Subject: Camera drone for our rental fleet

We rent inspection and survey equipment to contractors. We need a folding quadcopter drone with a stabilised 4K camera under its nose, for pipelines, power lines and quarries. We would take 100 a year.

These sites have no mains power. It should cruise for an hour and a half on one fill or charge. Take-off mass, with everything on board, must stay under 25 kg, the limit of our operating category. Our test bench loads the on-board supply at 48 V and 2.8 kW continuous, so please design for that. If the main source of power fails, the pilot needs two minutes to land.

Hirers are not gentle. Allow for a landing at three times its weight, taken on one side. On rough ground, only the landing gear may come within 50 mm of the floor. It works outdoors from -20 to 40 °C, in showers and dust, and people on site must be able to see it at dusk.

One person must fold it by hand, without tools. With the propellers off, it goes into a van bay 600 mm wide, 1,300 mm long and 600 mm high. Our propellers bolt on with four M3 screws on a 23 mm circle. Our depots must be able to change a damaged arm with hand tools.

The camera should pan 130 degrees each way, and tilt from the horizon to straight down.

This is a middle-priced machine: cost matters, but a day off hire hurts us more. We expect a maker of small aircraft with machining, sheet metal, welding, plastic forming and industrial printing, and with suppliers for castings, mouldings, extrusions, springs, stock composite sections and circuit boards.

**Design reasoning**

**What the flight asks for**

I budget 14.3 kg dry, without propellers. The pieces add up to more, about 16.4 kg, so I size for 19.6 kg with propellers and 3 kg of fuel.

- Hover thrust: 19.6 × 9.81 = 192 N, or 48 N per rotor.
- Design thrust: 88 N per rotor, 352 N in all, 1.8 times the weight.
- Landing: 3 × 192 N on the two legs of one skid, about 290 N per leg.

**Energy and layout**

| Choice | Taken | Alternative | Why it loses |
|---|---|---|---|
| Energy | Petrol generator with small packs | Packs alone | 1.5 h × 1.8 kW = 2.7 kWh. At 0.15 kWh/kg that is 18 kg, and 28 kg with the remaining 10 kg of aircraft |
| Propellers | 25 inch | 20 inch | Hover power rises by 25/20, from 2.5 to 3.1 kW, above 2.8 |
| | | 30 inch | At the same sweep each arm grows by 130 mm; folded length reaches 1.44 m |
| Folding | Forward and back, beside the body | Downward | An arm reaches 468 mm from its hinge, which stands only about 350 mm up |
| Camera yoke | Held on both sides | One arm | The 90 g pitch motor, 67 mm off the roll axis, would take 0.059 N m, half the roll motor's rating |

The motors stand 662 mm apart along each side, so 635 mm propellers clear each other by 27 mm. Ideal hover power over their 1.27 m² is 1.5 kW; at 60% overall efficiency it is 2.5 kW.

The tank hangs under the middle. Emptying it should move the centre of mass fore and aft by only about 6 mm. The engine lies aft, against the gimbal at the nose.

**Arms that fold and stay stiff**

Each arm is a 35 mm carbon tube with a 1.5 mm wall. Where it leaves the fork, 88 N × 369 mm gives 32.5 N m and 26 MPa, so stiffness decides. I estimate first bending at 76 Hz in front and 89 Hz at the rear, above the 60 Hz of hover. A 30 mm tube has 62% of the stiffness, which brings the front arm down to 60 Hz.

The fork turns on a 6 mm stainless pin. Thrust puts 88 N × 425 mm / 44 mm = 850 N on it, or 30 MPa in shear. A sprung bolt 28 mm from the pin enters the upper ear. A thumb slider frees it after 4.4 mm, and the arm swings through 56 degrees. Rotor torque presses each arm on to its open stop.

**Rotors**

Hover takes 625 W per motor: 625 × 0.85 / 377 rad/s = 1.4 N m against 1.6 rated. At 88 N this becomes 2.6 N m against a peak of 2.7, too close to release without a thrust test. Two 698 bearings carry each shaft. A screw and washer under the lower one hold the thrust, and a wave spring preloads the pair.

**Generator and its hot air**

The bought 45 cc set gives 2.7 N m × 1,204 rad/s = 3.25 kW at the crank, and 2.8 kW at 48 V. Two 6S 4 Ah packs in series cover the peaks, about 140 A in all. A current sensor in their minus lead lets the generator controller hold charging to 8 A.

The fan draws 0.05 kg/s through louvres and arm openings. With 3.5 kW of heat this air warms by 70 K. It passes the cylinder and a sealed window in the upper plate, then a sheet duct takes it round the muffler and out below. On a 40 °C day it leaves at 110 °C, close behind the HDPE tank and over the radar altimeter; how hot these get must be worked out before release. A stainless firewall parts carburettor and hoses from the electronics on the upper plate.

**Legs and cradle**

The 25 mm carbon legs splay 30 degrees to a 490 mm track. A foot stands 151 mm outboard of its pivot, so 290 N puts 290 × 151 / 19 = 2.3 kN on the M4 bolt that fixes the leg head. The tray hangs from a front hanger and is braced to the rear legs.

**Gimbal**

Three hollow-shaft motors drive directly with 0.12 N m each. A 0.3 kg camera 5 mm out of balance needs 0.015 N m. A steel disc in the idle drum balances the pitch motor. Four rubber dampers isolate the whole.

While the drone hovers nose-up in a tailwind, straight down lies past 90 degrees by the body's tilt. The flight controller holds that tilt to 25 degrees, and the camera tilts 120 degrees up and down; with 90 it would stop 25 short. Even with an empty tank, the drone then holds against 163 N × tan 25° = 76 N of wind.

**Materials and processes at 100 a year**

| Pieces | Material | Process, and what it asks |
|---|---|---|
| Canopy, belly shell | PC-ABS, 1.4 mm | Vacuum formed; sides lean in, openings routed |
| Frame plates | 7075-T6, 2 mm | Laser cut trusses |
| Hinge roots, arm forks | 6061-T6 | Milled; pin holes cut in line |
| Motor pods | A356 | Investment cast for the flared neck and 1.6 mm wall; seats milled |
| Motor bells and bases, leg heads, gimbal drums | 6061-T6 | Turned, then milled or drilled |
| Nose frame, louvres, seam laps, port box, skid tees, camera body | PA12 | Sintered; no tools for odd shapes |
| Tray; heat shield | 5052-H32 | Laser cut and bent |
| Tank | HDPE, 2 mm | Rotationally moulded; 22 mm corners |
| Lamp lenses; front panel | PC; PC-ABS | Injection moulded |
| Skid caps | EPDM | Pressed in a split mould |

Carbon tubes, generator set, motor stators and magnet rings, gimbal motors, camera module, electronics other than the power and lamp boards, bearings and fuel fittings are bought.

**Leads through a hinge**

The leads cross each hinge midway between pin and bolt, 14 mm from the pin. Folding therefore draws 2 × 14 × sin 28° = 13 mm. An untied bow between the frame plates supplies it. Fuel hoses run under the frame and rise behind the firewall.

**Building and repairing it**

Locks go into the roots, and the roots on to the lower plate. Bulkheads and hanger follow, then the upper plate with its duct, the avionics, nose frame and belly shell. Arms, legs, cradle, generator, packs and gimbal come next, and the canopy last. To change an arm, take out six canopy screws, unplug the satellite receiver and the arm's two leads, draw the lock back and unscrew one hinge pin.

**Check against the brief**

| Target | Verdict |
|---|---|
| Under 25 kg | Met: about 19.6 kg without the parachute, which leaves 5.4 kg for it, although 2 kg over my dry budget |
| 1.5 h cruise | To be tested: 3 kg × 12 kWh/kg × 10% / 1.8 kW = 2 h |
| No mains | Met: the generator charges the packs |
| 48 V, 2.8 kW | To be tested at 40 °C; the set is rated for it |
| Two minutes to land | To be tested: 178 Wh × 0.8 / 2.5 kW = 3.4 min from full packs, but less from the 48 V (4.0 V a cell) at which the generator holds them |
| Landing at three times its weight | To be tested: 2.3 kN on two sections of the M4 bolt, 8.8 mm² each, is 131 MPa, which steel bears; leg tubes and bulkheads have still to be worked out, and the printed tees are unproven |
| 50 mm ground clearance | Met: 63 mm, under the radar altimeter |
| Van bay | Met: 524 × 1,184 × 545 mm folded |
| Folding by hand | Met: 8 N of thumb frees each lock, without tools |
| Propeller hub | Met: four M3 threads on a 23 mm circle |
| Arm change with hand tools | To be tested: the power plug is a close fit in the hinge's 18 mm cable hole, and passes only with the grommet out |
| Pan and tilt | Met: 150 degrees each way, and 120 up and down, where straight down takes 90 + 25 = 115 with the body at its steepest. To be tested: the camera's leads over this range |
| 4K picture | Met by the bought module; its steadiness in flight is to be tested |
| Weather, dust, temperature | Not met below 0 °C yet: lithium packs must not be charged there. They have thermistors, but the charge cut-off that reads them must still be added to the model. The rest is to be tested, with the power board varnished all but its plugs |
| Seen at dusk | To be tested: a lamp in each motor pod |
| Price | Not costed, which must be done before release; the moulds for front panel and lenses weigh heavily at this volume |

Weak spots:

- The wide yoke limits roll to 25 degrees, so the horizon tilts when a gust banks the body past the flight controller's limit.
- Between hover and peak speed (83 Hz) the rotors pass the front arms' 76 Hz. This stays open: stiffer front tubes must lift it clear of 83 Hz.
- Hover leaves only 0.3 kW to recharge the packs. The flight controller must be set to land while they can still give the 83 Wh that two minutes take, above the fifth that stays in them.
- Aluminium plates weigh more than carbon laminate would.
- The loss of one rotor brings it down, on to whoever stands below. A parachute that opens by itself and stops the other rotors must be fitted; its lowest safe height, under which everyone must keep clear of the aircraft, has to be worked out, and its mass, which eats into the 0.3 kW that hover leaves.

That last need is missed as yet: the model that follows has no parachute. Without it I release the drone for no flight near people; the test of the camera's leads holds up only the handover to the rental fleet.

design.py (build123d, millimetres) builds the pieces and their assembly, and ends with product, the parts list, where each made piece names the folder of its shop programs. Its other words: bodies: what moves as one, the first standing still; joins: how the copies of a body hold; joints: a tree, each at 0 in the pose drawn; stops: copies that meet at the end of a range; springs: their two ends; cables: drawn only; order: each copy with the way it comes from, and how far; show: about six seconds of the product at work; carries: the load of its use; yearly: how many are made in a year; spec: the ratings, loads, sizes and flows of such a product; drives: what moves each axis; tools: tool points with their payload; balances: it walks, flies, swims or balances. Part 1 of 4:

FILE: design.py
import functools
import math
from collections import namedtuple

from build123d import *


# ---- Airframe: x to its left, y to the tail, z up from the plane of the arms. It stands nose down on level skids.
NOSE_DOWN, ARM_HEIGHT = 3, 351
AIR = Pos(0, 0, ARM_HEIGHT) * Rot(NOSE_DOWN, 0, 0)

# ---- Body shells
SEAM, SEAM_GAP, WALL, BOND = 32, 0.8, 1.4, 0.15
NOSE, TAIL, HALF_WIDTH = -441, 374, 130
PLAN = [(0, -441), (34, -441), (67, -438), (95, -426), (110, -398), (117, -355), (123, -300), (127, -245), (129, -200), (130, -165), (130, -135), (130, -100),
        (130, -40), (130, 40), (130, 120), (127, 190), (121, 250), (107, 304), (81, 349), (42, 372), (0, 375)]
ROOF_TOP, KEEL = 162, -64
ROOF = [(-500, 38), (-440, 64), (-380, 90), (-320, 113), (-260, 132), (-200, 147), (-140, 157), (-80, 162), (-20, 162), (40, 162), (100, 155), (160, 142), (220, 124), (280, 101),
        (340, 73), (400, 42), (460, 10)]
# Canopy rings from the seam to the crown: inset at the bonnet's side, the cabin's side, the nose and the tail; share of the roof's height.
CANOPY_RINGS = [(0, 0, 0, 0, 0), (1, 1, 0.5, 1, 0.14), (2.5, 2, 1.5, 3, 0.29), (6, 14, 3, 9, 0.39), (10, 27, 5, 16, 0.46), (21, 35, 11, 24, 0.67), (34, 42, 20, 33, 0.88),
                (42, 47, 29, 43, 0.97), (55, 58, 50, 65, 0.988), (66, 67, 110, 115, 0.998), (75, 75, 200, 190, 1), (83, 83, 300, 275, 1), (92, 92, 390, 345, 1)]
CABIN_FROM, CABIN_TO = -430, -230  # the shoulder grows out of the bonnet here
# Belly rings from the seam to the keel: inset at the chin's side, the waist, the nose and the tail; depth.
BELLY_RINGS = [(0, 0, 0, 0, 0), (1.2, 1.2, 4, 8, 20), (4, 2.6, 17, 30, 43), (9, 5, 34, 66, 63), (17, 13, 54, 104, 77), (25, 33, 69, 136, 81), (31, 58, 82, 160, 83), (38, 70, 97, 186, 91),
               (49, 78, 114, 214, 96), (62, 90, 132, 240, 96)]
WAIST_FROM, WAIST_TO = -172, -122  # the belly draws in here for the leg pivots
PANEL, PANEL_R, PANEL_T = [(-53, -406), (53, -406), (60, -72), (-60, -72)], 22, 2  # front panel, in plan
LOUVRE, LOUVRE_R = [(-84, 103), (76, 101), (92, 144), (-110, 147)], 9  # from the side
LOUVRE_RECESS = [(-73, 112), (68, 111), (73, 138), (-77, 140)]
LOUVRE_SCOOP, SCOOP_DEPTH = [(47, 112), (67, 112), (71.5, 137), (47, 137)], 4
SLOTS, SLOT_PITCH, SLOT_FIRST, SLOT_W, SLOT_L = 10, 11.5, (-67, 126), 6.5, 24
INSET_GAP, INSET_LAP, INSET_WALL = 0.6, 6, 1.6  # panel and louvres: gap round them, and their flange behind the canopy
NOTCH_R = 4.5
CANOPY_NOTCHES = [(-172, -82, 45)]  # from y, to y, as far as z
BELLY_NOTCHES = [(-172, -64, -31), (124, 246, -31)]
PORT = (20, 60, 15)
SHELL_CUPS = {"canopy": [(75, -369, 90), (128, 146, 41), (36, 344, 57)], "belly": [(55, -429, 2), (113, -366, 15), (71, -381, -43)]}
CUP_D, CUP_FLANGE, CUP_DEPTH, CUP_FLOOR, CUP_BORE = 9, 11.5, 4.6, 1.2, 7
DISH_D, DISH_FLANGE, DISH_BORE = 18, 21, 9.5  # the two wide cups in the nose
LAP_BELOW, LAP_ABOVE, LAP_T, TAIL_LAP_T, LAP_PLAY, LAP_SHORT = 8, 5, 1.6, 2.5, 0.4, 4  # strips in the belly's rim that close the seam and locate the canopy
BELLY_POST, BELLY_POST_L = (28, 82), 40
PUCK_Y, PUCK_SCREWS_R, PLINTH_D, PLINTH_T = -2, 42, 120, 2
PUCK_BASE = [(5, 0), (53, 0), (53, 2), (49, 5), (49, 7), (55, 9.5), (55, 13), (47, 13), (47, 2), (5, 2)]
PUCK_CAP_D, PUCK_CAP_H, PUCK_WALL = 101, 15, 2

ROOT_H, PLATE_T = 35, 2
DECK = ROOT_H / 2 + PLATE_T
PLATE = [(54, -392), (70, -330), (94, -215), (93, -125), (114, -45), (114, 105), (95, 180), (80, 234)]
LOWER_TAIL, UPPER_TAIL = [(65, 234), (65, 165)], [(61, 252), (61, 305)]
# Windows: the left halves of those that lie across the centre line, then the left ones of those that come in pairs
LOWER_WINDOWS = ([[(33, -380), (33, -362), (51, -354), (54, -304), (33, -297)], [(68, -98), (86, -66)], [(41, -54), (41, 74)], [(94, 92), (90, 110), (74, 121)], [(56, 140), (56, 156)]],
                 [[(9, -279), (64, -279), (77, -219), (9, -219)], [(9, -204), (78, -204), (78, -177), (9, -177)], [(14, -161), (77, -155), (74, -120), (14, -120)],
                  [(57, -52), (101, -44), (101, -8), (57, -8)], [(57, 4), (101, 4), (101, 76), (57, 76)]])
UPPER_WINDOWS = ([[(48, -378), (54, -326), (60, -281), (30, -281), (12, -286)], [(64, -270), (77, -212), (14, -212), (8, -229)], [(78, -195), (78, -155)], [(80, -141), (76, -122)],
                  [(70, -96), (86, -72)], [(56.5, -46), (56.5, 72)], [(39, 107), (39, 124), (66, 128), (62, 150)]],  # the power board comes out through the largest
                 [[(68, -28), (100, -28), (100, 31), (68, 31)], [(68, 41), (100, 41), (100, 100), (68, 100)]])
WINDOW_R, TRUSS_R = 8, 5
STANDOFFS = [(62, -322), (75, -268), (86, -213), (86, -160), (108, -2), (108, 84), (73, 226)]
NOSE_BEAM_Y, NOSE_BEAM_W, NOSE_BEAM_T, NOSE_BOLT_X = -386, 150, 10, 44
BOSS_D, BOSS_L, STRUT_D = 9, 11, 8
LUG_FOOT, LUG_PITCH = (111, 142), 10
PORT_BOX_X, PORT_BOX_FACE = 105, 127
# Cooling: the fan draws 0.05 kg/s through louvres and arm notches, over packs and avionics. Its cover leads this through the cylinder's fins and a sealed window in the upper plate,
# and the heat shield leads it round the muffler and out under the tail, 70 K warmer with 3.5 kW of heat
DUCT_WINDOW, SEAL_W, SEAL_T, SEAL_GAP = (0, 238, 100, 96), 8, 6, 4.4  # x, y, width, length
SHIELD_W, SHIELD_T, SHIELD_R, SHIELD_FEET, SHIELD_CLEAR = 120, 0.6, 1, [(42, 177), (42, 298)], 5
SHIELD_EDGE = [(170, -62), (176, -62), (250, -52), (301, -33), (305, -33)]  # its lower edge from the side, just outside the belly
SHIELD_FRONT, SHIELD_REAR = SHIELD_EDGE[0][0], SHIELD_EDGE[-1][0]
AIR_OUTLET = (0, (SHIELD_FRONT + SHIELD_REAR) / 2, SHIELD_W + 2 * SHIELD_CLEAR, SHIELD_REAR - SHIELD_FRONT + 2 * SHIELD_CLEAR)
FIREWALL_W, FIREWALL_H, FIREWALL_FRONT, FIREWALL_REAR, FIREWALL_T, FIREWALL_R = 108, 54, 42, 120, 0.5, 1
FIREWALL_FOOT, FIREWALL_SCREWS = (12, 48), [(47, 79), (47, 113)]
BOARD_Y, BOARD_SIZE, BOARD_PITCH, BOARD_LIFT, BOARD_T, POLE_PITCH, POLE_D = 5, (110, 100), (98, 88), 6, 1.6, 14, 4.6
PLUGS = {"generator": (-16.5, -23), "battery": (16.5, -23), "pilot": (0, -42), "gimbal": (-20, -42), "radio": (31, -42), "altimeter": (-29, -42)}  # on the board
ESC_PLUGS, SIGNAL_PLUGS = [(37, -22), (-37, -22), (37, 20), (-37, 20)], [(48, -9), (-48, -9), (48, 8), (-48, 8)]
PILOT_Y, RECTIFIER_Y, RECTIFIER_PITCH, RADIO_Y, RADIO_PITCH, BREAKER_AT, BREAKER_PITCH = -85, -175, (76, 54), -250, 56, (55, -85), 48
SHUNT_AT, SHUNT_PITCH = (-BREAKER_AT[0], BREAKER_AT[1]), BREAKER_PITCH  # the packs' current sensor, across from the isolator
CRANK_Y, MOUNT_H, ENGINE_FEET, ENGINE_FOOT_T = 150, 15, [(30, 95), (70, 205)], 4  # the engine lies aft to balance gimbal and tank
MUFFLER_Y, MUFFLER_Z, MUFFLER_D, MUFFLER_L, TAILPIPE_X, TAILPIPE_L, TAILPIPE_RAKE = 256, -12, 48, 92, -10, 60, 20
PACK, PACK_AT, PACK_STRAPS_Y, PACK_FLOOR, PACK_PAD, PACK_LIP = (43, 137, 46), (81, 36), (-6, 78), 3, 1.5, 1.5
STRAP_W, STRAP_T = 20, 1.2

# ---- Arms: x out along the tube from the hinge line
HINGE_X, FRONT_HINGE_Y, REAR_HINGE_Y = 138, -104, 164
FRONT_SWEEP, REAR_SWEEP, FRONT_REACH, REAR_REACH = 27, 31, 425, 387
FOLD = 56  # here the end of the fork's ear has just passed the lock bolt
TUBE_D, TUBE_WALL, SEAT_PLAY = 35, 1.5, 0.1  # carbon: the arms first bend at 76 and 89 Hz, above the 60 Hz of the hovering rotors
FORK_W, FORK_TOP, FORK_BOTTOM, FORK_R = 48, 24.5, -26.5, 6
EAR_END, FORK_FACE, TUBE_SEAT, FORK_SHOULDER, FORK_END, FORK_RING_D = -20, 9, 14, 53, 56, 43
FORK_SCREWS, FORK_TOP_SCREWS = (24, 39), (30, 44)
PIN_Y, PIN_D, BUSH_D, BUSH_FLANGE, BUSH_L, END_PLAY = 14, 6, 8, 1, 10, 0.2
EAR_GAP = ROOT_H + 2 * BUSH_FLANGE + END_PLAY
EAR_T = -FORK_BOTTOM - EAR_GAP / 2
ROOT_END, ROOT_WEB, ROOT_LEG, ROOT_BOLTS, PLATE_EDGE, WIRE_WAY = -58, -7, 7, (-31, -52), -24, 18  # an XT60 plug passes the way
LOCK_REACH, LOCK_STROKE, LOCK_COLLAR_D, LOCK_COLLAR_L, LOCK_SLOT = 4.4, 5, 7.8, 6, 6  # a sprung bolt in the root
SPRING_D, SPRING_WIRE, SPRING_COILS, SPRING_FREE = 7.5, 0.6, 5, 18  # it presses with 5 N, and with 8 N under the thumb
SLIDER_W, SLIDER_H, SLIDER_T, SLIDER_DROP, SLIDER_NECK, SLIDER_STAND, SLIDER_GRIP, SLIDER_RIB = 11, 30, 5, 3.5, 9, 13.6, 11, 3
POD_D, POD_TOP, POD_BOTTOM, POD_WALL, POD_DECK, POD_BLEND = 81, 21, -33, 1.6, 3, 8
POD_NECK = [(-74, 20.2, 20.2, 20.2), (-58, 21, 20.3, 24), (-43, 24, 20.4, 28.5), (-28, 30, 20.5, 31), (-13, 36.5, 20.5, 31.5)]  # x, half width, height above and below
POD_SEAT, POD_SCREW_X, POD_SCREW_FACE = -41, -56, -24
COVER_T, COVER_PROUD, COVER_SCREWS_R, COVER_BOSS_D, COVER_ANGLES = 3, 2.5, 34, 6.5, (60, 120, 240, 300)
POD_TAB_ANGLE, POD_TAB_W = 320, 6
LAMP_Z, LAMP_W, LAMP_H, LAMP_R, LAMP_LAP, LAMP_PROUD, LAMP_BACK, LAMP_BOARD_T = -10, 20, 32, 5, 1.5, 2, 35, 1
LAMP_FLUTES, FLUTE_PITCH, FLUTE_DEPTH = 7, 4, 0.4
ESC, ESC_PITCH = (46, 30, 12), 38

# ---- Rotor motors
MOTOR_D, MOTOR_H, MOTOR_FOOT_R, PROP_HUB_R, LEAD_HOLE = 71, 30, 18, 11.5, (-27, 0)
STATOR_D, STATOR_BORE, STACK_FROM, STACK_TO, TEETH, MAGNETS, AIR_GAP = 62, 26, 8, 21, 24, 28, 0.5
RING_BORE, RING_FROM, RING_TO = 68, 2.5, 24
SHAFT_D, BEARING_D, BEARING_W, LOWER_BEARING = 8, 19, 6, 0  # 698
PRELOAD_GAP, BASE_PILOT_D, BASE_PILOT_L = 1.5, 24, 2  # a wave spring between bell and upper bearing preloads the pair
UPPER_BEARING = STACK_TO - PRELOAD_GAP - BEARING_W
BELL_WEB, BELL_HUB_R, BELL_RIM_R, SPOKES, SPOKE_W, RIM_SLOT = 27, 15, 32, 6, 7, 20

# ---- Landing gear and cradle, level with the floor
GEAR_Y, LEG_SPACING, SPLAY, TRACK, SKID_LENGTH = 12, 240, 30, 490, 538
LEG_D, LEG_WALL, CAP_D, CAP_L, CAP_END, CAP_RIBS = 25, 1, 31, 46, 5, 7
SKID_Z, PIVOT_Z = CAP_D / 2, 277
LEG_LENGTH = (PIVOT_Z - SKID_Z) / math.cos(math.radians(SPLAY))
PIVOT_X = TRACK / 2 - LEG_LENGTH * math.sin(math.radians(SPLAY))
FRONT_LEG_Y, REAR_LEG_Y = GEAR_Y - LEG_SPACING / 2, GEAR_Y + LEG_SPACING / 2
HEAD_D, HEAD_FLATS, HEAD_SLOT, HEAD_SHOULDER, HEAD_SPIGOT, HEAD_BOLT, ROD_D = 26, 22, 29, 52, 36, 19, 8
COLLAR_D, COLLAR_L, COLLAR_LUG, COLLAR_LUG_W, COLLAR_LUG_L, COLLAR_SLIT, COLLAR_SCREW_X, COLLAR_PITCH = 30, 43, 23, 13, 30, 3, 19, 16
TEE_D, TEE_L, TEE_H, TEE_FLOOR, TEE_BOLT, TEE_PITCH, TEE_SLIT = 30, 54, 58, 14, 48, 36, (24, 2)
COUPLING_L = 50
BULKHEAD_T, BULKHEAD_PAD, BULKHEAD_BEAM, BULKHEAD_SCREWS = 8, 72, 16, (30, 62)
STAY_X, STAY_W, STAY_H, STAY_WALL, STAY_TOP = 70, 10, 8, 1, 277
TANK_W, TANK_FRONT, TANK_REAR, TANK_TOP, TANK_R, TANK_WALL = 157, -150, 152, 262, 22, 2
TANK_HEEL, TANK_KNEE = 108, 182  # its rear wall slopes from this y on the tray to this height
FILLER, FILLER_STUB, FILLER_L = (50, 218), 22, 56  # y and z on the right side; its lip stands at 248, over 5.4 litres
OUTLET, RETURN, VENT, PROBE = (36, 0), (-36, -116), (-24, 8), (-24, -22)  # over 4 litres, the vent in the roof stays in air to 45 degrees of tilt
CLUNK_AT, CLUNK_D, CLUNK_L = (0, -92), 12, 22  # a weighted filter on a limp hose follows the fuel
TRAY_W, TRAY_Z, TRAY_T, TRAY_RAIL, TRAY_EAR = 164, 118, 1.5, 14, 21
TRAY_TOP = TRAY_Z + TRAY_T
BAR_T, BAR_H, FRONT_BAR_Y, POST_X, POST_W, FRONT_POST_TOP, REAR_POST_TOP, REAR_LUG = 6, 14, -155, 69, 14, 164, 146, (63, 97)
BAR_SCREWS_X = (68, 42)
HANGER_W, HANGER_BOLTS, HANGER_KNEE, HANGER_STRUT, HANGER_SCREWS_Y = 19, (126, 141), (-257, 244), 7, (-254, -210, -168)
HANGER_REAR = FRONT_BAR_Y - BAR_T / 2
BRACE_W, BRACE_T, BRACE_EYE, SIDE_BRACE_Z, EYE_STAND, EYES_DOWN = 7, 3, 12, (208, 156), 23, (101, 200)
RADAR_Y, RADAR_WAY_Y, RADAR_D, RADAR_PITCH, PUMP_X, PUMP_PITCH = 178, 148, 80, 36, 38, 36

# ---- Gimbal, on the airframe
YAW_Y, PITCH_Y, CAMERA_Z = -330, -355, -190
GIMBAL_POSTS, GIMBAL_POST_L, DAMPER_H, BRACKET_T = [(42, -372), (42, -288)], 45, 9, 3
BRACKET_TOP = -DECK - GIMBAL_POST_L - DAMPER_H
EAR_AT, EAR_D, BRACKET_END, BRACKET_BAR = (82, -380), 33, -252, 15
HOUSING_TOP = BRACKET_TOP - BRACKET_T
HOUSING_D, HOUSING_STEP_D, HOUSING_STEP, HOUSING_L, HOUSING_ROOM, HOUSING_FLOOR, HOUSING_WALL, HOUSING_SCREWS_R = 90, 86, 21.5, 43.5, 17, 3, 1.2, 37
STOP_R, STOP_POST_L, STOP_LUG_W, PITCH_STOP_R = 30, 25, 8, 25  # stops past the ranges keep the leads from winding up
ROLL_STOP, STOP_PIN_D, STOP_PIN_ANGLE = 27, 3, 30
DRIVE_D, DRIVE_L, DRIVE_FOOT_R, DRIVE_HUB_R, DRIVE_BORE, HUB_D, HUB_GRIP = 46, 24, 15, 7, 6, 20, 16  # 4108 gimbal motor
YAW_FACE = HOUSING_TOP - HOUSING_ROOM - HOUSING_FLOOR - DRIVE_L
YAW_DRUM_D, YAW_DRUM_L, YAW_DRUM_FLOOR, HUB_SLOT = 76, 19.5, 3, 4.4
NECK_W, NECK_FRONT, NECK_H, NECK_SCREWS, NECK_WAY = 36, -314, 15, (10, -305), -301
DRUM_D, DRUM_BORE, DRUM_L, DRUM_FLOOR, DRUM_SCREWS_R, DRUM_CAP_L, DRUM_PILOT, PILOT_PLAY = 62, 60, 35.5, 2.5, 26, 6, 1.5, 0.06
DRUM_SEAT = DRUM_PILOT + 1 + DRIVE_L  # from the drum's mouth to its floor
RING_T, YOKE_H, YOKE_BAR_Y, YOKE_BAR_T, YOKE_X, YOKE_SCREWS, YOKE_DOWELS = 9, 26, -295, 10, 45, 19, 10
WAY_R, WAY_D, GROOVE_END, GROOVE_DEPTH, PRY_NOTCH = 26.5, 5, 51, 6, (6, 1.2)
COUNTERWEIGHT_T = 5  # in the idle drum, against the pitch motor
CAMERA_W, CAMERA_L, CAMERA_H, CAMERA_R, CAMERA_WALL, CAMERA_SIDE, CAMERA_SCREWS = 78, 66, 74, 12, 2, 2, (23, 25)
CAMERA_END, CAMERA_TAPER = (62, 66, 18), 12  # the body draws in toward the drums: length, height and corner radius of its ends
ROLL_FACE = YOKE_BAR_Y + YOKE_BAR_T / 2 + RING_T + 4
LENS_D, LENS_L, LENS_SEAT, GLASS_D, GLASS_T, MODULE_PITCH = 65, 10, 50, 42, 1.5, 24
IDLER_D, IDLER_W = 32, 7  # 6804


# ---- Helpers
Bore = namedtuple("Bore", "at out d depth kind")  # kind: through, blind, flat, tap, tap through, ream, seat, sunk
PITCH = {2.5: 0.45, 3: 0.5, 4: 0.7, 5: 0.8, 8: 1.25}
X, Y, Z = Vector(1, 0, 0), Vector(0, 1, 0), Vector(0, 0, 1)
BASED = (Align.CENTER, Align.CENTER, Align.MIN)
SINK = 2.24  # an ISO 10642 head, in screw diameters
LEAD_IN, TIGHT, BEARING_FIT = 0.4, 0.02, 0.008  # outer rings sit in M7


def bores(points, out, d, depth, kind="through"):
    return [Bore(Vector(p), Vector(out).normalized(), d, depth, kind) for p in points]


def rod(a, b, d):
    a, b = Vector(a), Vector(b)
    return Solid.make_cylinder(d / 2, (b - a).length, Plane(a, z_dir=b - a))


def tap_drill_depth(b):
    return b.depth + 3 * PITCH[b.d]


def drill(*tables):
    """Cuts these holes in the piece that is being built."""
    for table in tables:
        add([rod(b.at + b.out * 0.5, b.at - b.out * b.depth, b.d) for b in table], mode=Mode.SUBTRACT)
        for b in table:
            if b.kind == "tap":
                add(rod(b.at, b.at - b.out * tap_drill_depth(b), b.d - PITCH[b.d]), mode=Mode.SUBTRACT)
            if b.kind == "sunk":
                head = SINK * math.floor(b.d) / 2
                add(Solid.make_cone(head, 0, head, Plane(b.at, z_dir=-b.out)), mode=Mode.SUBTRACT)


def lead_in(*tables):
    """Chamfers the mouths of these holes in the piece that is being built."""
    add([Solid.make_cone(b.d / 2 + LEAD_IN, b.d / 2 - LEAD_IN, 2 * LEAD_IN, Plane(b.at, z_dir=-b.out)) for table in tables for b in table], mode=Mode.SUBTRACT)


def far_ends(table):
    return [Bore(b.at - b.out * b.depth, -b.out, *b[2:]) for b in table]


def seats(table, lift=0, frames=(Location(),)):
    """Where the screws of these holes sit, so far above their mouths."""
    return [frame * Location(Plane(b.at + b.out * lift, z_dir=b.out)) for frame in frames for b in table]


def far_seats(table, grip, frames=(Location(),)):
    return [place * Pos(0, 0, -grip) * Rot(180, 0, 0) for place in seats(table, 0, frames)]


def threads(*tables):
    return [{"male": False, "d": b.d, "pitch": PITCH[b.d], "from": tuple(b.at), "to": tuple(b.at - b.out * b.depth)} for table in tables for b in table]


def pair(points, z=None):
    """The points, and their mirror images across the centre line."""
    return [(s * p[0], *p[1:], *(() if z is None else (z,))) for p in points for s in ((1, -1) if p[0] else (1,))]


def circle(r, angles, z):
    return [(r * math.cos(math.radians(a)), r * math.sin(math.radians(a)), z) for a in angles]


def corners(w, h, z, y=0):
    return pair([(w / 2, y - h / 2), (w / 2, y + h / 2)], z)


def spot(frame, *point):
    return (frame * Pos(*point)).position


def rounded(points, r):
    face = Face(Wire.make_polygon(points))
    face = face if face.normal_at().Z > 0 else Face(Wire.make_polygon(points[::-1]))
    return face.fillet_2d(r, face.vertices()) if r else face


def grown(face, by):
    return Face(face.outer_wire().offset_2d(by))


def prism(face, plane, start, end):
    return Solid.extrude(plane.offset(start) * face, plane.z_dir * (end - start))


def turn(profile):
    """Revolves a profile of (radius, z) about z, in the piece that is being built."""
    revolve(Face(Wire.make_polygon([(r, 0, z) for r, z in profile])), Axis.Z)


def windows(table, r=WINDOW_R):
    return [Pos(x, y) * rounded([(-w / 2, -h / 2), (w / 2, -h / 2), (w / 2, h / 2), (-w / 2, h / 2)], min(r, w / 2 - 0.2, h / 2 - 0.2)) for x, y, w, h in table]


def symmetric(half):
    """An outline from its left half."""
    return [*half, *((-x, y) for x, y in half[::-1])]


def bent_strip(plane, points, thickness, r):
    """The section of a bent sheet along the corners of its middle line; r is the inner radius."""
    with BuildSketch(plane) as strip:
        with BuildLine():
            FilletPolyline(*points, radius=r + thickness / 2)
        trace(line_width=thickness)
    return strip.sketch


DIAGONAL, THIRDS = (45, 135, 225, 315), (60, 180, 300)

# ---- Where things stand
Arm = namedtuple("Arm", "name hinge reach hand spin")  # hand: the side of the hinge pin
ARMS = [Arm("front left", AIR * Pos(HINGE_X, FRONT_HINGE_Y) * Rot(0, 0, -FRONT_SWEEP), FRONT_REACH, -1, -1),
        Arm("front right", AIR * Pos(-HINGE_X, FRONT_HINGE_Y) * Rot(0, 0, 180 + FRONT_SWEEP), FRONT_REACH, 1, 1),
        Arm("rear left", AIR * Pos(HINGE_X, REAR_HINGE_Y) * Rot(0, 0, REAR_SWEEP), REAR_REACH, 1, 1),
        Arm("rear right", AIR * Pos(-HINGE_X, REAR_HINGE_Y) * Rot(0, 0, 180 - REAR_SWEEP), REAR_REACH, -1, -1)]
HINGES = [a.hinge for a in ARMS]
PODS = [a.hinge * Pos(a.reach, 0, 0) for a in ARMS]
MOTORS = [pod * Pos(0, 0, POD_TOP) for pod in PODS]
LEGS = [Pos(s * PIVOT_X, y, PIVOT_Z) * Rot(0, 0, 90 - 90 * s) * Rot(0, -SPLAY, 0) for s in (1, -1) for y in (FRONT_LEG_Y, REAR_LEG_Y)]
TEES = [leg * Pos(0, 0, -LEG_LENGTH) for leg in LEGS]
SKIDS = [Pos(s * TRACK / 2, GEAR_Y, SKID_Z) * Rot(0, 0, 90 - 90 * s) for s in (1, -1)]
COUPLINGS = [Pos(s * PIVOT_X, GEAR_Y, PIVOT_Z) * Rot(0, 0, 90 - 90 * s) * Rot(90, 0, 0) for s in (1, -1)]
PUCK = AIR * Pos(0, PUCK_Y, ROOF_TOP)
CAMERA = AIR * Pos(0, PITCH_Y, CAMERA_Z)
HOUSING = AIR * Pos(0, YAW_Y, HOUSING_TOP) * Rot(180, 0, 0)  # z down
YAW_DRUM = AIR * Pos(0, YAW_Y, YAW_FACE - HUB_GRIP)
ROLL_RING = AIR * Location(Plane((0, ROLL_FACE - 1 - RING_T, CAMERA_Z), x_dir=Z, z_dir=Y))  # rings: z out along their axis, x along their arm
PITCH_RINGS = [CAMERA * Location(Plane((s * YOKE_X, 0, 0), x_dir=Y, z_dir=X * s)) for s in (1, -1)]
CAMERA_SIDES = [CAMERA * Location(Plane((s * CAMERA_W / 2, 0, 0), x_dir=Y, z_dir=X * s)) for s in (1, -1)]
YOKE_BAR = AIR * Location(Plane((0, YOKE_BAR_Y - YOKE_BAR_T / 2, CAMERA_Z), x_dir=X, z_dir=Y))
DRUMS = [ring * Pos(0, 0, RING_T - DRUM_PILOT) for ring in (ROLL_RING, *PITCH_RINGS)]
DRIVES = [HOUSING * Pos(0, 0, HOUSING_ROOM + HOUSING_FLOOR), *(drum * Pos(0, 0, DRUM_SEAT) * Rot(180, 0, 0) for drum in DRUMS[:2])]  # yaw, roll, pitch
LENS = CAMERA * Pos(0, -CAMERA_L / 2, 0) * Rot(90, 0, 0)
UP, AFT = spot(AIR, 0, 0, 1) - AIR.position, spot(AIR, 0, 1, 0) - AIR.position


def under_frame(y):
    """The height of the lower plate's underside above the floor."""
    return ARM_HEIGHT + y * math.tan(math.radians(NOSE_DOWN)) - DECK / math.cos(math.radians(NOSE_DOWN))


def in_air(*point):
    return spot(AIR.inverse(), *point)


def blend(points, t):
    """The point at t on the smooth curve that the points steer; t counts them."""
    i = min(max(int(t), 0), len(points) - 2)
    u = t - i
    run = [[2 * a - b for a, b in zip(points[0], points[1])], *points, [2 * a - b for a, b in zip(points[-1], points[-2])]]
    weights = ((1 - u) ** 3, 3 * u**3 - 6 * u**2 + 4, -3 * u**3 + 3 * u**2 + 3 * u + 1, u**3)
    return [sum(w * p[k] for w, p in zip(weights, run[i:i + 4])) / 6 for k in range(len(points[0]))]


OUTLINE = [*PLAN[::-1], *((-x, y) for x, y in PLAN[1:-1])]  # once round from the tail
ROUND = [*OUTLINE[-2:], *OUTLINE, *OUTLINE[:3]]


def drawn_in(u, fore, aft, nose, tail, start, end):
    """The outline's point u, drawn in at the nose, the tail and the side; the side's inset goes over from fore to aft between start and end."""
    x, y = blend(ROUND, u + 2)
    y += (nose * (TAIL - y) - tail * (y - NOSE)) / (TAIL - NOSE)
    t = min(max((y - start) / (end - start), 0), 1)
    return x * (1 - (fore + (aft - fore) * t * t * (3 - 2 * t)) / HALF_WIDTH), y


def canopy_point(u, v):
    *insets, share = blend(CANOPY_RINGS, v)
    x, y = drawn_in(u, *insets, CABIN_FROM, CABIN_TO)
    roof = blend(ROOF, (y - ROOF[0][0]) / (ROOF[1][0] - ROOF[0][0]))[1]
    return Vector(x, y, SEAM + share * (roof - SEAM))


def belly_point(u, v):
    *insets, depth = blend(BELLY_RINGS, v)
    return Vector(*drawn_in(u, *insets, WAIST_FROM, WAIST_TO), SEAM - depth)


SHELLS = {"canopy": (canopy_point, len(CANOPY_RINGS) - 1, 1, ROOF_TOP), "belly": (belly_point, len(BELLY_RINGS) - 1, -1, KEEL)}


def on_shell(shell, u, v):
    """A point of the skin, and its outward normal."""
    point, _, up, _ = SHELLS[shell]
    return point(u, v), (point(u, v + 0.01) - point(u, v - 0.01)).cross(point(u + 0.01, v) - point(u - 0.01, v)).normalized() * up


def round_shell(shell, v):
    return [on_shell(shell, i * len(OUTLINE) / 64, v) for i in range(64)]


def skin_ring(shell, v, depth):
    _, last, up, crown = SHELLS[shell]
    points = [p - n * depth for p, n in round_shell(shell, v)]
    return [Vector(p.X, p.Y, {0: SEAM, last: crown - up * depth}.get(v, p.Z)) for p in points]


def closed_curve(points):
    return Wire([Edge.make_spline(points, periodic=True, parameters=list(range(len(points) + 1)))])


@functools.cache
def skin(shell, depth=0):
    """The solid under a shell's skin, or under a face that lies so deep inside it."""
    return Solid.make_loft([closed_curve(skin_ring(shell, j / 2, depth)) for j in range(2 * SHELLS[shell][1] + 1)])


def cup_seat(shell, near):
    """The plane that touches a shell's skin nearest to a point."""
    point, last, _, _ = SHELLS[shell]
    away = lambda uv: (point(*uv) - Vector(near)).length
    best, step = min(((u, v) for u in range(len(PLAN)) for v in range(last)), key=away), 0.5
    while step > 0.002:
        best, step = min(((best[0] + i * step, best[1] + j * step) for i in (-1, 0, 1) for j in (-1, 0, 1)), key=away), step * 0.7
    return on_shell(shell, *best)


def cup_bores(shell):
    left = [cup_seat(shell, p) for p in SHELL_CUPS[shell]] + [(Vector(*BELLY_POST, KEEL), -Z)] * (shell == "belly")
    return [Bore(Vector(s * p.X, p.Y, p.Z), Vector(s * n.X, n.Y, n.Z), DISH_D if (shell, k) == ("belly", 0) else CUP_D + 0.1, WALL + 1.5, "through") for k, (p, n) in enumerate(left) for s in (1, -1)]


CUP_HOLES = {shell: cup_bores(shell) for shell in SHELLS}
CUPS, CANOPY_CUPS = CUP_HOLES["canopy"] + CUP_HOLES["belly"], len(CUP_HOLES["canopy"])
DISHES = CUP_HOLES["belly"][:2]
CUP_LIFT, DISH_WASHER = 0.1, 0.8
BOSSES = [Bore(b.at - b.out * (CUP_DEPTH - CUP_LIFT), b.out, 4, 7.5, "flat") for b in CUPS[:-2]]  # for M3 heat-set inserts
NOSE_BOSSES, LUG_BOSSES, TAIL_BOSSES = BOSSES[:2] + BOSSES[CANOPY_CUPS:], BOSSES[2:4], BOSSES[4:CANOPY_CUPS]
PUCK_SCREWS = bores(circle(PUCK_SCREWS_R, (90, 210, 330), 0), -Z, 3.4, PLINTH_T + 2)
ROOF_HOLES = [*bores([(b.at.X, b.at.Y + PUCK_Y, ROOF_TOP) for b in PUCK_SCREWS], Z, 3.4, WALL + 1), *bores([(0, PUCK_Y, ROOF_TOP)], Z, 10, WALL + 1)]
BELLY_SLOTS = [*pair([(79, in_air(0, y, PIVOT_Z).Y, 76, BULKHEAD_T + 8) for y in (FRONT_LEG_Y, REAR_LEG_Y)]), (0, -214, 26, 116), AIR_OUTLET, (0, RADAR_WAY_Y, 14, 14),
               *pair([(x, y, 15, 15) for x, y in GIMBAL_POSTS]), (0, YAW_Y, 14, 14)]


def notch(y0, y1, z):
    """A notch in a shell's rim, seen from the side."""
    past = SEAM + math.copysign(3 * NOTCH_R, SEAM - z)
    return rounded([(y0, z), (y1, z), (y1, past), (y0, past)], NOTCH_R)


def side_cuts(faces, sides=(1, -1)):
    return [prism(face, Plane.YZ, s * 60, s * 140) for face in faces for s in sides]


def make_canopy():
    with BuildPart() as canopy:
        add(skin("canopy"))
        add(skin("canopy", WALL), mode=Mode.SUBTRACT)
        add([prism(rounded(PANEL, PANEL_R), Plane.XY, 50, 170), *side_cuts([rounded(LOUVRE, LOUVRE_R), *(notch(*n) for n in CANOPY_NOTCHES)])], mode=Mode.SUBTRACT)
        drill(CUP_HOLES["canopy"] + ROOF_HOLES)
    return canopy.part


def make_belly_shell():
    with BuildPart() as belly:
        add(skin("belly"))
        add(skin("belly", WALL), mode=Mode.SUBTRACT)
        split(bisect_by=Plane.XY.offset(SEAM - SEAM_GAP), keep=Keep.BOTTOM)
        add([*side_cuts([notch(*n) for n in BELLY_NOTCHES]), *side_cuts([notch(*PORT)], (1,))], mode=Mode.SUBTRACT)
        add([prism(face, Plane.XY, KEEL - 1, -10) for face in windows(BELLY_SLOTS)], mode=Mode.SUBTRACT)
        drill(CUP_HOLES["belly"])
    return belly.part


def panel_underside():
    return skin("canopy", WALL + INSET_WALL) + (skin("canopy", PANEL_T) & prism(grown(rounded(PANEL, PANEL_R), -INSET_LAP / 2), Plane.XY, 46, 170))


def make_front_panel():
    outline = rounded(PANEL, PANEL_R)
    with BuildPart() as panel:
        add(skin("canopy") & prism(grown(outline, -INSET_GAP), Plane.XY, 50, 170))
        add(skin("canopy", WALL + BOND) & prism(grown(outline, INSET_LAP), Plane.XY, 48, 170))
        add(panel_underside(), mode=Mode.SUBTRACT)
    return panel.part


@functools.cache
def make_left_louvre():
    outline, recess, scoop, sunk = rounded(LOUVRE, LOUVRE_R), rounded(LOUVRE_RECESS, NOTCH_R), rounded(LOUVRE_SCOOP, NOTCH_R), Pos(-SCOOP_DEPTH, 0, 0)
    with BuildPart() as louvre:
        add(skin("canopy") & prism(grown(outline, -INSET_GAP) - recess, Plane.YZ, 52, 140))
        add(skin("canopy", WALL + BOND) & prism(grown(outline, INSET_LAP - 2), Plane.YZ, 50, 140))
        add(skin("canopy", WALL + INSET_WALL), mode=Mode.SUBTRACT)
        add((skin("canopy", PANEL_T) & prism(grown(scoop, INSET_WALL), Plane.YZ, 50, 140)) - sunk * skin("canopy", WALL + INSET_WALL))
        add(prism(scoop, Plane.YZ, 50, 140) - sunk * skin("canopy", WALL + BOND), mode=Mode.SUBTRACT)
        with BuildSketch(Plane.YZ):
            with Locations(*((SLOT_FIRST[0] + k * SLOT_PITCH, SLOT_FIRST[1]) for k in range(SLOTS))):
                SlotOverall(SLOT_L, SLOT_W, rotation=93)
        extrude(amount=HALF_WIDTH, mode=Mode.SUBTRACT)
    return louvre.part


def mirrored(part):
    with BuildPart() as other:
        add(part)
        mirror(about=Plane.YZ, mode=Mode.REPLACE)
    return other.part


def make_right_louvre():
    return mirrored(make_left_louvre())


def turned(profile, *tables):
    with BuildPart() as piece:
        turn(profile)
        drill(*tables)
    return piece.part


SCREW_CUP = [(1.7, -CUP_DEPTH), (CUP_D / 2 - 0.3, -CUP_DEPTH), (CUP_D / 2, 0.3 - CUP_DEPTH), (CUP_D / 2, 0), (CUP_FLANGE / 2, 0), (CUP_FLANGE / 2, 0.5), (CUP_FLANGE / 2 - 0.3, 0.8),
             (CUP_BORE / 2, 0.8), (CUP_BORE / 2, CUP_FLOOR - CUP_DEPTH), (1.7, CUP_FLOOR - CUP_DEPTH)]


def make_screw_cup():
    return turned(SCREW_CUP)


DISH_R = DISH_D / 2 - 0.05
NOSE_CUP = [(1.7, -CUP_DEPTH), (DISH_R - 0.3, -CUP_DEPTH), (DISH_R, 0.3 - CUP_DEPTH), (DISH_R, 0), (DISH_FLANGE / 2, 0), (DISH_FLANGE / 2, 0.5), (DISH_FLANGE / 2 - 0.3, 0.8),
            (DISH_R - 0.3, 0.8), (DISH_BORE / 2, CUP_FLOOR + 0.5 - CUP_DEPTH), (DISH_BORE / 2, CUP_FLOOR - CUP_DEPTH), (1.7, CUP_FLOOR - CUP_DEPTH)]


def make_nose_cup():
    return turned(NOSE_CUP)


def boss_on_strut(boss, foot):
    knee = boss.at - boss.out * BOSS_L
    add(rod(boss.at, knee, BOSS_D))
    add(Pos(knee) * Solid.make_sphere(BOSS_D / 2 + 0.5))
    add(rod(knee, foot, STRUT_D))


def crossing(is_short, low, high):
    """The value between low and high at which is_short stops being true."""
    while high - low > 0.001:
        middle = (low + high) / 2
        low, high = (middle, high) if is_short(middle) else (low, middle)
    return low


def rim_point(u, z, depth):
    """The point at height z, near the seam, that lies so deep under the skin."""
    shell, u = "canopy" if z > SEAM else "belly", u % len(OUTLINE)
    p, n = on_shell(shell, u, crossing(lambda v: abs(SHELLS[shell][0](u, v).Z - SEAM) < abs(z - SEAM), 0, 3))
    return Vector(p.X, p.Y, z) - Vector(n.X, n.Y) * (depth / (n.X**2 + n.Y**2))


def rim_at(y):
    """How far round the outline its left side passes y."""
    return crossing(lambda u: belly_point(u, 0).Y > y, 0, len(PLAN) - 1)


def seam_lap(start, end, thickness=LAP_T):
    places = [start + (end - start) * k / 40 for k in range(41)]
    with BuildPart() as lap:
        for z, gap in ((SEAM - LAP_BELOW, BOND), (SEAM, BOND), (SEAM + LAP_ABOVE, LAP_PLAY)):
            outer, inner = ([tuple(rim_point(u, z, WALL + gap + inset))[:2] for u in places] for inset in (0, thickness))
            with BuildSketch(Plane.XY.offset(z)):
                with BuildLine():
                    Spline(*outer)
                    Line(outer[-1], inner[-1])
                    Spline(*inner[::-1])
                    Line(inner[0], outer[0])
                make_face()
        loft(ruled=True)
    return lap.part


def side_lap(front, rear, side):
    return seam_lap(side * rim_at(rear - LAP_SHORT), side * rim_at(front + LAP_SHORT))


def make_nose_lap():
    end = rim_at(BELLY_NOTCHES[0][0] - LAP_SHORT)
    return seam_lap(end, len(OUTLINE) - end)


def make_left_front_lap():
    return side_lap(BELLY_NOTCHES[0][1], PORT[0], 1)


def make_left_rear_lap():
    return side_lap(PORT[1], BELLY_NOTCHES[1][0], 1)


def make_right_lap():
    return side_lap(BELLY_NOTCHES[0][1], BELLY_NOTCHES[1][0], -1)


def make_tail_lap():  # the canopy's tail is screwed to it
    end, foot = rim_at(BELLY_NOTCHES[1][1] + LAP_SHORT), rim_point(1, SEAM - LAP_BELOW / 2, WALL + BOND + STRUT_D / 2 + 0.8)
    with BuildPart() as lap:
        add(seam_lap(-end, end, TAIL_LAP_T))
        for boss, place in zip(TAIL_BOSSES, pair([tuple(foot)])):
            add(Pos(place) * Solid.make_sphere(STRUT_D / 2 + 0.5))
            boss_on_strut(boss, place)
        drill(TAIL_BOSSES)
    return lap.part


NOSE_BOLTS = bores(pair([(NOSE_BOLT_X, NOSE_BEAM_Y)], ROOT_H / 2), Z, 4.5, ROOT_H)


def make_nose_frame():
    with BuildPart() as frame:
        with Locations((0, NOSE_BEAM_Y)):
            Box(NOSE_BEAM_W, NOSE_BEAM_T, ROOT_H)
        fillet(frame.edges().filter_by(Axis.Y), 4)
        with BuildSketch(Plane.XZ.offset(-NOSE_BEAM_Y)):
            RectangleRounded(2 * NOSE_BOLT_X - 14, ROOT_H - 8, 6)
        extrude(amount=NOSE_BEAM_T, both=True, mode=Mode.SUBTRACT)
        for boss in NOSE_BOSSES:
            boss_on_strut(boss, (math.copysign(min(max(abs(boss.at.X) - 6, 62), 69), boss.at.X), NOSE_BEAM_Y, min(max(boss.at.Z / 2, -11), 11)))
        drill(NOSE_BOSSES, NOSE_BOLTS)
    return frame.part


LUG_SCREWS = bores([(LUG_FOOT[0], LUG_FOOT[1] + s * LUG_PITCH / 2, DECK) for s in (1, -1)], -Z, 2.3, 9, "flat")


@functools.cache
def make_left_canopy_lug():
    with BuildPart() as lug:
        with Locations((*LUG_FOOT, DECK)):
            Box(12, LUG_PITCH + 8, 11, align=BASED)
        fillet(lug.edges().filter_by(Axis.Z), 3)
        boss_on_strut(LUG_BOSSES[0], (*LUG_FOOT, DECK + 7))
        drill(LUG_BOSSES[:1], LUG_SCREWS)
    return lug.part


def make_right_canopy_lug():
    return mirrored(make_left_canopy_lug())


PORT_Y, PORT_Z, SWITCH = (PORT[0] + PORT[1]) / 2, DECK + 6.5, (12, 12, 8)
SWITCHES_Y, SWITCH_BACK = (PORT_Y + 9, PORT_Y - 9), PORT_BOX_FACE - SWITCH[0]  # engine, battery; flush with the box's face
PORT_SCREWS = bores([(PORT_BOX_X + 4, PORT_Y + s * 17, DECK) for s in (1, -1)], -Z, 2.3, 9, "flat")


def make_port_box():
    with BuildPart() as box:
        with Locations(((PORT_BOX_X + PORT_BOX_FACE) / 2, PORT_Y, DECK)):
            Box(PORT_BOX_FACE - PORT_BOX_X, PORT[1] - PORT[0] + 4, SEAM - DECK + 1, align=BASED)
        with Locations((PORT_BOX_FACE - 1.5, PORT_Y, PORT[2] - 1)):
            Box(3, PORT[1] - PORT[0] + 4, DECK - PORT[2] + 1, align=BASED)
        with Locations(*((PORT_BOX_FACE, y, PORT_Z) for y in SWITCHES_Y)):
            Box(2 * SWITCH[0], SWITCH[1] + 0.2, SWITCH[2] + 0.2, mode=Mode.SUBTRACT)
        with Locations(*((PORT_BOX_X, y, PORT_Z - 2) for y in SWITCHES_Y)):  # ways for the leads
            Box(2 * (SWITCH_BACK - PORT_BOX_X), 7, SEAM, align=BASED, mode=Mode.SUBTRACT)
        drill(PORT_SCREWS)
    return box.part


PACK_SCREWS = bores([(0, s * (PACK[1] / 2 + 4), 0) for s in (1, -1)], -Z, 2.3, 9, "flat")


def make_battery_tray():
    with BuildPart() as tray:
        with BuildSketch():
            RectangleRounded(PACK[0] + 2 * PACK_LIP, PACK[1] + 2 * PACK_LIP, 4 + PACK_LIP)
            with Locations(*(b.at for b in PACK_SCREWS)):
                Circle(3.5)
        extrude(amount=PACK_FLOOR + 8)
        with BuildSketch(Plane.XY.offset(PACK_FLOOR)):
            RectangleRounded(PACK[0] + 0.5, PACK[1] + 0.5, 4)
        extrude(amount=8, mode=Mode.SUBTRACT)
        with BuildSketch():
            RectangleRounded(PACK[0] - 12, PACK_STRAPS_Y[1] - PACK_STRAPS_Y[0] - STRAP_W - 10, 4)
        extrude(amount=PACK_FLOOR, mode=Mode.SUBTRACT)
        with Locations(*((0, y - PACK_AT[1]) for y in PACK_STRAPS_Y)):
            Box(PACK[0] + 4, STRAP_W + 1, STRAP_T + 0.3, align=BASED, mode=Mode.SUBTRACT)
            with Locations(*pair([(PACK[0] / 2 + 1.5, 0)])):
                Box(3, STRAP_W + 1, PACK_FLOOR + 8, align=BASED, mode=Mode.SUBTRACT)
        drill(PACK_SCREWS)
    return tray.part


DECK_SCREWS = [*pair([tuple(b.at)[:2] for b in LUG_SCREWS]), *(tuple(b.at)[:2] for b in PORT_SCREWS), *pair([(PACK_AT[0], PACK_AT[1] + b.at.Y) for b in PACK_SCREWS])]


def make_gnss_plinth():
    with BuildPart() as plinth:
        Cylinder(PLINTH_D / 2, PLINTH_T, align=BASED)
        Hole(PUCK_BASE[0][0])
        drill(PUCK_SCREWS)
    return plinth.part


def make_gnss_base():
    return turned(PUCK_BASE, PUCK_SCREWS)


def make_gnss_cap():
    rim, floor = PUCK_BASE[6][1], PUCK_BASE[-1][1]
    with BuildPart() as cap:
        turn([(0, rim), (PUCK_CAP_D / 2 - 2, rim), (PUCK_CAP_D / 2 - 2, rim + 6), (PUCK_CAP_D / 2, rim + 8), (PUCK_CAP_D / 2, rim + PUCK_CAP_H), (0, rim + PUCK_CAP_H)])
        fillet(cap.edges().filter_by(GeomType.CIRCLE).sort_by(Axis.Z)[-1], 5)
        with Locations((0, 0, rim)):
            Cylinder(PUCK_CAP_D / 2 - 2 - PUCK_WALL - 0.5, PUCK_CAP_H - PUCK_WALL - 0.5, align=BASED, mode=Mode.SUBTRACT)
        with Locations(*(b.at + Z * floor for b in PUCK_SCREWS)):
            Cylinder(4.5, rim + PUCK_CAP_H - PUCK_WALL - floor, align=BASED)
        drill(bores([b.at + Z * floor for b in PUCK_SCREWS], -Z, 2.3, 10, "flat"))
    return cap.part


# ---- Centre frame
def top_screws(y, xs, d):
    return bores([(x, y, under_frame(y)) for x in xs], UP, d, 2.5 * d + 1.5, "tap")


ROOT_TOP, ROOT_BOTTOM = (bores([(x, s * (FORK_W - ROOT_LEG) / 2, up * ROOT_H / 2) for x in ROOT_BOLTS for s in (1, -1)], Z * up, 4, 12, "tap") for up in (1, -1))
BULKHEAD_TAPS = {y: top_screws(y, [s * x for x in BULKHEAD_SCREWS for s in (1, -1)], 4) for y in (FRONT_LEG_Y, REAR_LEG_Y)}
HANGER_TAPS = [b for y in HANGER_SCREWS_Y for b in top_screws(y, [0], 3)]
ROOT_SPOTS = [in_air(*spot(hinge, *b.at)) for hinge in HINGES for b in ROOT_TOP]
RECTIFIER_FEET, RADIO_FEET, BREAKER_FEET, SHUNT_FEET = corners(*RECTIFIER_PITCH, 0), *([(0, s * pitch / 2, 0) for s in (1, -1)] for pitch in (RADIO_PITCH, BREAKER_PITCH, SHUNT_PITCH))

BOX_SPOTS = [(x + dx, y + dy) for feet, (x, y) in ((RECTIFIER_FEET, (0, RECTIFIER_Y)), (RADIO_FEET, (0, RADIO_Y)), (BREAKER_FEET, BREAKER_AT), (SHUNT_FEET, SHUNT_AT)) for dx, dy, _ in feet]
BOX_BASE, BOX_FOOT_T = DECK - PLATE_T + BOARD_LIFT, 2
BOARD_SPOTS = corners(*BOARD_PITCH, -DECK, BOARD_Y)
SHARED_HOLES = [(4.3, ROOT_SPOTS), (4.5, [b.at for b in NOSE_BOLTS]), (3.4, pair(STANDOFFS))]


def frame_plate(tail, cut_outs, holes, ducts=()):
    across, paired = cut_outs
    with BuildPart() as plate:
        with BuildSketch():
            add(rounded(symmetric(PLATE + tail), TRUSS_R))
            for hinge in HINGES:
                place = AIR.inverse() * hinge
                with Locations(Location((place.position.X, place.position.Y), place.orientation.Z)):
                    with Locations(((ROOT_END + PLATE_EDGE) / 2, 0)):
                        RectangleRounded(PLATE_EDGE - ROOT_END, FORK_W + 4, 3)
                    with Locations((PLATE_EDGE + 20, 0)):
                        RectangleRounded(40, 2 * FORK_W, 3, mode=Mode.SUBTRACT)
            add([rounded(symmetric(half), TRUSS_R) for half in across] + windows(ducts), mode=Mode.SUBTRACT)
            add([rounded([(s * x, y) for x, y in window], TRUSS_R) for window in paired for s in (1, -1)], mode=Mode.SUBTRACT)
            for d, points in SHARED_HOLES + holes:
                with Locations(*(tuple(p)[:2] for p in points)):
                    Circle(d / 2, mode=Mode.SUBTRACT)
        extrude(amount=PLATE_T)
    return plate.part


def make_lower_plate():
    return frame_plate(LOWER_TAIL, LOWER_WINDOWS, [(4.5, [in_air(*b.at) for taps in BULKHEAD_TAPS.values() for b in taps]), (4.2, BOARD_SPOTS),
                                       (3.4, [*(in_air(*b.at) for b in HANGER_TAPS), *pair([*GIMBAL_POSTS, BELLY_POST])])])


def make_upper_plate():
    return frame_plate(UPPER_TAIL, UPPER_WINDOWS, [(5.4, pair(ENGINE_FEET)), (4.2, BOX_SPOTS + pair(SHIELD_FEET + FIREWALL_SCREWS)), (3.4, DECK_SCREWS)], [DUCT_WINDOW])


SHIELD_Z = DECK - PLATE_T - SHIELD_T
SHIELD_HOLES = bores(pair(SHIELD_FEET, SHIELD_Z), -Z, 3.4, SHIELD_T)


def make_heat_shield():  # a duct round the muffler, from the upper plate out through the belly shell
    top, side, bend, bottom = SHIELD_Z + SHIELD_T / 2, (SHIELD_W - SHIELD_T) / 2, SHIELD_T + SHIELD_R, SHIELD_EDGE[0][1]
    front, rear = SHIELD_FRONT + SHIELD_T / 2, SHIELD_REAR - SHIELD_T / 2
    with BuildPart() as shield:
        extrude(bent_strip(Plane.YZ, [(front, bottom), (front, top), (rear, top), (rear, bottom)], SHIELD_T, SHIELD_R), amount=SHIELD_W / 2 - bend, dir=X, both=True)
        extrude(bent_strip(Plane.XZ.offset(-SHIELD_FRONT - bend), [(side, bottom), (side, top), (-side, top), (-side, bottom)], SHIELD_T, SHIELD_R),
                amount=SHIELD_REAR - SHIELD_FRONT - 2 * bend, dir=Y)
        add(prism(rounded([*SHIELD_EDGE, (SHIELD_REAR, DECK), (SHIELD_FRONT, DECK)], 0), Plane.YZ, -SHIELD_W, SHIELD_W), mode=Mode.INTERSECT)
        add(prism(windows([DUCT_WINDOW])[0], Plane.XY, SHIELD_Z, DECK), mode=Mode.SUBTRACT)
        drill(SHIELD_HOLES)
    return shield.part


FIREWALL_HOLES = bores(pair(FIREWALL_SCREWS, DECK + FIREWALL_T), Z, 3.4, FIREWALL_T)


def make_firewall():  # parts carburettor and fuel hoses from the packs and the avionics
    side, front, floor, bend = (FIREWALL_W - FIREWALL_T) / 2, FIREWALL_FRONT + FIREWALL_T / 2, DECK + FIREWALL_T / 2, FIREWALL_T + FIREWALL_R
    with BuildPart() as wall:
        plan = [(side, FIREWALL_REAR), (side, front), (-side, front), (-side, FIREWALL_REAR)]
        extrude(bent_strip(Plane.XY.offset(DECK + bend), plan, FIREWALL_T, FIREWALL_R), amount=FIREWALL_H - bend, dir=Z)
        for s in (1, -1):
            foot = [(s * side, DECK + FIREWALL_H), (s * side, floor), (s * (FIREWALL_W / 2 - FIREWALL_FOOT[0]), floor)]
            extrude(bent_strip(Plane.XZ.offset(-FIREWALL_REAR), foot, FIREWALL_T, FIREWALL_R), amount=FIREWALL_FOOT[1], dir=-Y)
        drill(FIREWALL_HOLES)
    return wall.part


def make_power_board():
    with BuildPart() as board:
        with BuildSketch():
            RectangleRounded(*BOARD_SIZE, 4)
        extrude(amount=BOARD_T)
        poles = [(x + s * POLE_PITCH / 2, y, BOARD_T) for x, y in (PLUGS["generator"], PLUGS["battery"]) for s in (1, -1)]
        drill(bores(corners(*BOARD_PITCH, BOARD_T), Z, 3.2, BOARD_T), bores(poles, Z, POLE_D, BOARD_T))
    return board.part


# ---- Arms
BUSH_SEATS = bores([(0, s * PIN_Y, ROOT_H / 2) for s in (1, -1)], Z, BUSH_D, ROOT_H, "ream")
ROOT_WAY = bores([(FORK_FACE, 0, 0)], X, WIRE_WAY, FORK_FACE - ROOT_WEB)
ROOT_LIGHTENING = [b for s in (1, -1) for b in bores([(sum(ROOT_BOLTS) / 2, s * FORK_W / 2, 0)], Y * s, 14, ROOT_LEG)]
BUSH_END = ROOT_H / 2 + BUSH_FLANGE - BUSH_L  # the bolt's collar and its spring lie between the bushes
LOCK_Z, SPRING_L = BUSH_END - LOCK_COLLAR_L / 2, 2 * BUSH_END - LOCK_COLLAR_L
SLOT_ENDS = (LOCK_Z + 0.3, LOCK_Z + LOCK_SLOT - SLIDER_NECK - LOCK_STROKE)  # centres; both sides have the slot, so one root serves either hand


def make_hinge_root():
    """The flat of its nose stops the fork when the arm is open, and a bevel as wide as the fork's cheek when it is folded."""
    a = math.radians(FOLD)
    tangent = Vector(FORK_FACE * math.cos(a), PIN_Y + FORK_FACE * math.sin(a))
    shoulder, waist = tangent + Vector(-math.sin(a), math.cos(a)) * (FORK_W / 2 - PIN_Y), Vector(-14, FORK_W / 2)
    with BuildPart() as root:
        with BuildSketch(Plane.XY.offset(-ROOT_H / 2)) as outline:
            with BuildLine():
                Line((FORK_FACE, 0), (FORK_FACE, PIN_Y))
                RadiusArc((FORK_FACE, PIN_Y), tangent, -FORK_FACE)
                Polyline(tangent, shoulder, waist, (ROOT_END, FORK_W / 2), (ROOT_END, 0))
                mirror(about=Plane.XZ)
            make_face()
            fillet(outline.vertices().filter_by(lambda v: abs(v.X - waist.X) < 0.1), 12)
            with Locations((ROOT_END, 0)):
                RectangleRounded(2 * (ROOT_WEB - ROOT_END), FORK_W - 2 * ROOT_LEG, 9, mode=Mode.SUBTRACT)
        extrude(amount=ROOT_H)
        for s in (1, -1):
            with BuildSketch(Plane.XZ.offset(s * PIN_Y)):
                SlotCenterPoint((0, sum(SLOT_ENDS) / 2), (0, SLOT_ENDS[0]), LOCK_SLOT)
            extrude(amount=s * FORK_W, mode=Mode.SUBTRACT)
        drill(BUSH_SEATS, ROOT_TOP, ROOT_BOTTOM, ROOT_WAY, ROOT_LIGHTENING)
        lead_in(BUSH_SEATS, far_ends(BUSH_SEATS))
    return root.part


FORK_PINS = bores([(0, s * PIN_Y, -EAR_GAP / 2) for s in (1, -1)], -Z, PIN_D, EAR_GAP / 2 + FORK_TOP, "ream")
PIN_HEAD_D, PIN_HEAD_H, PIN_SLOT, RELIEF, RELIEF_D = 12, 3, 1.5, 2, 6.2
FORK_THREADS = bores([(0, s * PIN_Y, FORK_BOTTOM) for s in (1, -1)], -Z, 8, EAR_T, "tap through")
FORK_TAPS = [*(b for s in (1, -1) for b in bores([(x, s * FORK_W / 2, 0) for x in FORK_SCREWS], Y * s, 5, 8, "tap through")),
             *bores([(x, 0, FORK_TOP) for x in FORK_TOP_SCREWS], Z, 5, 8, "tap through")]
FORK_SOCKET, FORK_WAY = bores([(FORK_END, 0, 0)], X, TUBE_D + SEAT_PLAY, FORK_END - TUBE_SEAT, "seat"), bores([(TUBE_SEAT, 0, 0)], X, 24, TUBE_SEAT - FORK_FACE)
FORK_LIGHTENING = bores([(FORK_FACE, s * 18.5, 14) for s in (1, -1)], -X, 8, 38, "blind")
FORK_POCKETS = [([(32, 0, 35, 44)], 6.5), ([(32, s * 18.5, 35, 7) for s in (1, -1)], 13)]  # in the underside: x, y, length and width, then depth


def make_arm_fork():
    with BuildPart() as fork:
        with BuildSketch(Plane.YZ.offset(EAR_END)):
            with Locations((0, (FORK_TOP + FORK_BOTTOM) / 2)):
                RectangleRounded(FORK_W, FORK_TOP - FORK_BOTTOM, FORK_R)
        extrude(amount=FORK_SHOULDER - EAR_END)
        with BuildSketch(Plane.YZ.offset(FORK_SHOULDER)):
            Circle(FORK_RING_D / 2)
        extrude(amount=FORK_END - FORK_SHOULDER)
        with Locations((EAR_END, 0, 0)):
            Box(2 * (FORK_FACE - EAR_END), FORK_W, EAR_GAP, mode=Mode.SUBTRACT)
        add([prism(face, Plane.XY, FORK_BOTTOM, FORK_BOTTOM + depth) for table, depth in FORK_POCKETS for face in windows(table, 3.3)], mode=Mode.SUBTRACT)
        drill(FORK_SOCKET, FORK_WAY, FORK_LIGHTENING, FORK_PINS, FORK_THREADS, FORK_TAPS)
        lead_in(FORK_SOCKET)
    return fork.part


PIN_R, PIN_SHOULDER, PIN_L = PIN_D / 2 - 0.02, EAR_T - 0.3, FORK_TOP - FORK_BOTTOM
HINGE_PIN = [(0, -PIN_HEAD_H), (PIN_HEAD_D / 2 - 0.5, -PIN_HEAD_H), (PIN_HEAD_D / 2, 0.5 - PIN_HEAD_H), (PIN_HEAD_D / 2, 0), (RELIEF_D / 2, 0), (RELIEF_D / 2, RELIEF), (4, RELIEF),
             (4, PIN_SHOULDER - 0.6), (3.4, PIN_SHOULDER), (PIN_R, PIN_SHOULDER), (PIN_R, PIN_L - 0.6), (PIN_R - 0.6, PIN_L), (0, PIN_L)]
PIN_THREAD = [{"male": True, "d": 8, "pitch": PITCH[8], "from": (0, 0, RELIEF), "to": (0, 0, PIN_SHOULDER)}]  # in the fork's lower ear


def make_hinge_pin():  # screwed in with thread lock
    with BuildPart() as pin:
        turn(HINGE_PIN)
        with Locations((0, 0, -PIN_HEAD_H)):
            Box(20, PIN_SLOT, PIN_SLOT, align=BASED, mode=Mode.SUBTRACT)
    return pin.part


BOLT_TIP, BOLT_TAIL, COLLAR_FOOT = EAR_GAP / 2 + LOCK_REACH, LOCK_STROKE - ROOT_H / 2, BUSH_END - LOCK_COLLAR_L
LOCK_BOLT = [(0, BOLT_TAIL), (PIN_R - LEAD_IN, BOLT_TAIL), (PIN_R, BOLT_TAIL + LEAD_IN), (PIN_R, COLLAR_FOOT), (LOCK_COLLAR_D / 2, COLLAR_FOOT), (LOCK_COLLAR_D / 2, BUSH_END), (PIN_R, BUSH_END),
             (PIN_R, BOLT_TIP - 0.6), (PIN_R - 0.6, BOLT_TIP), (0, BOLT_TIP)]
BOLT_TAP = bores([(LOCK_COLLAR_D / 2, 0, LOCK_Z)], X, 3, LOCK_COLLAR_D, "tap through")
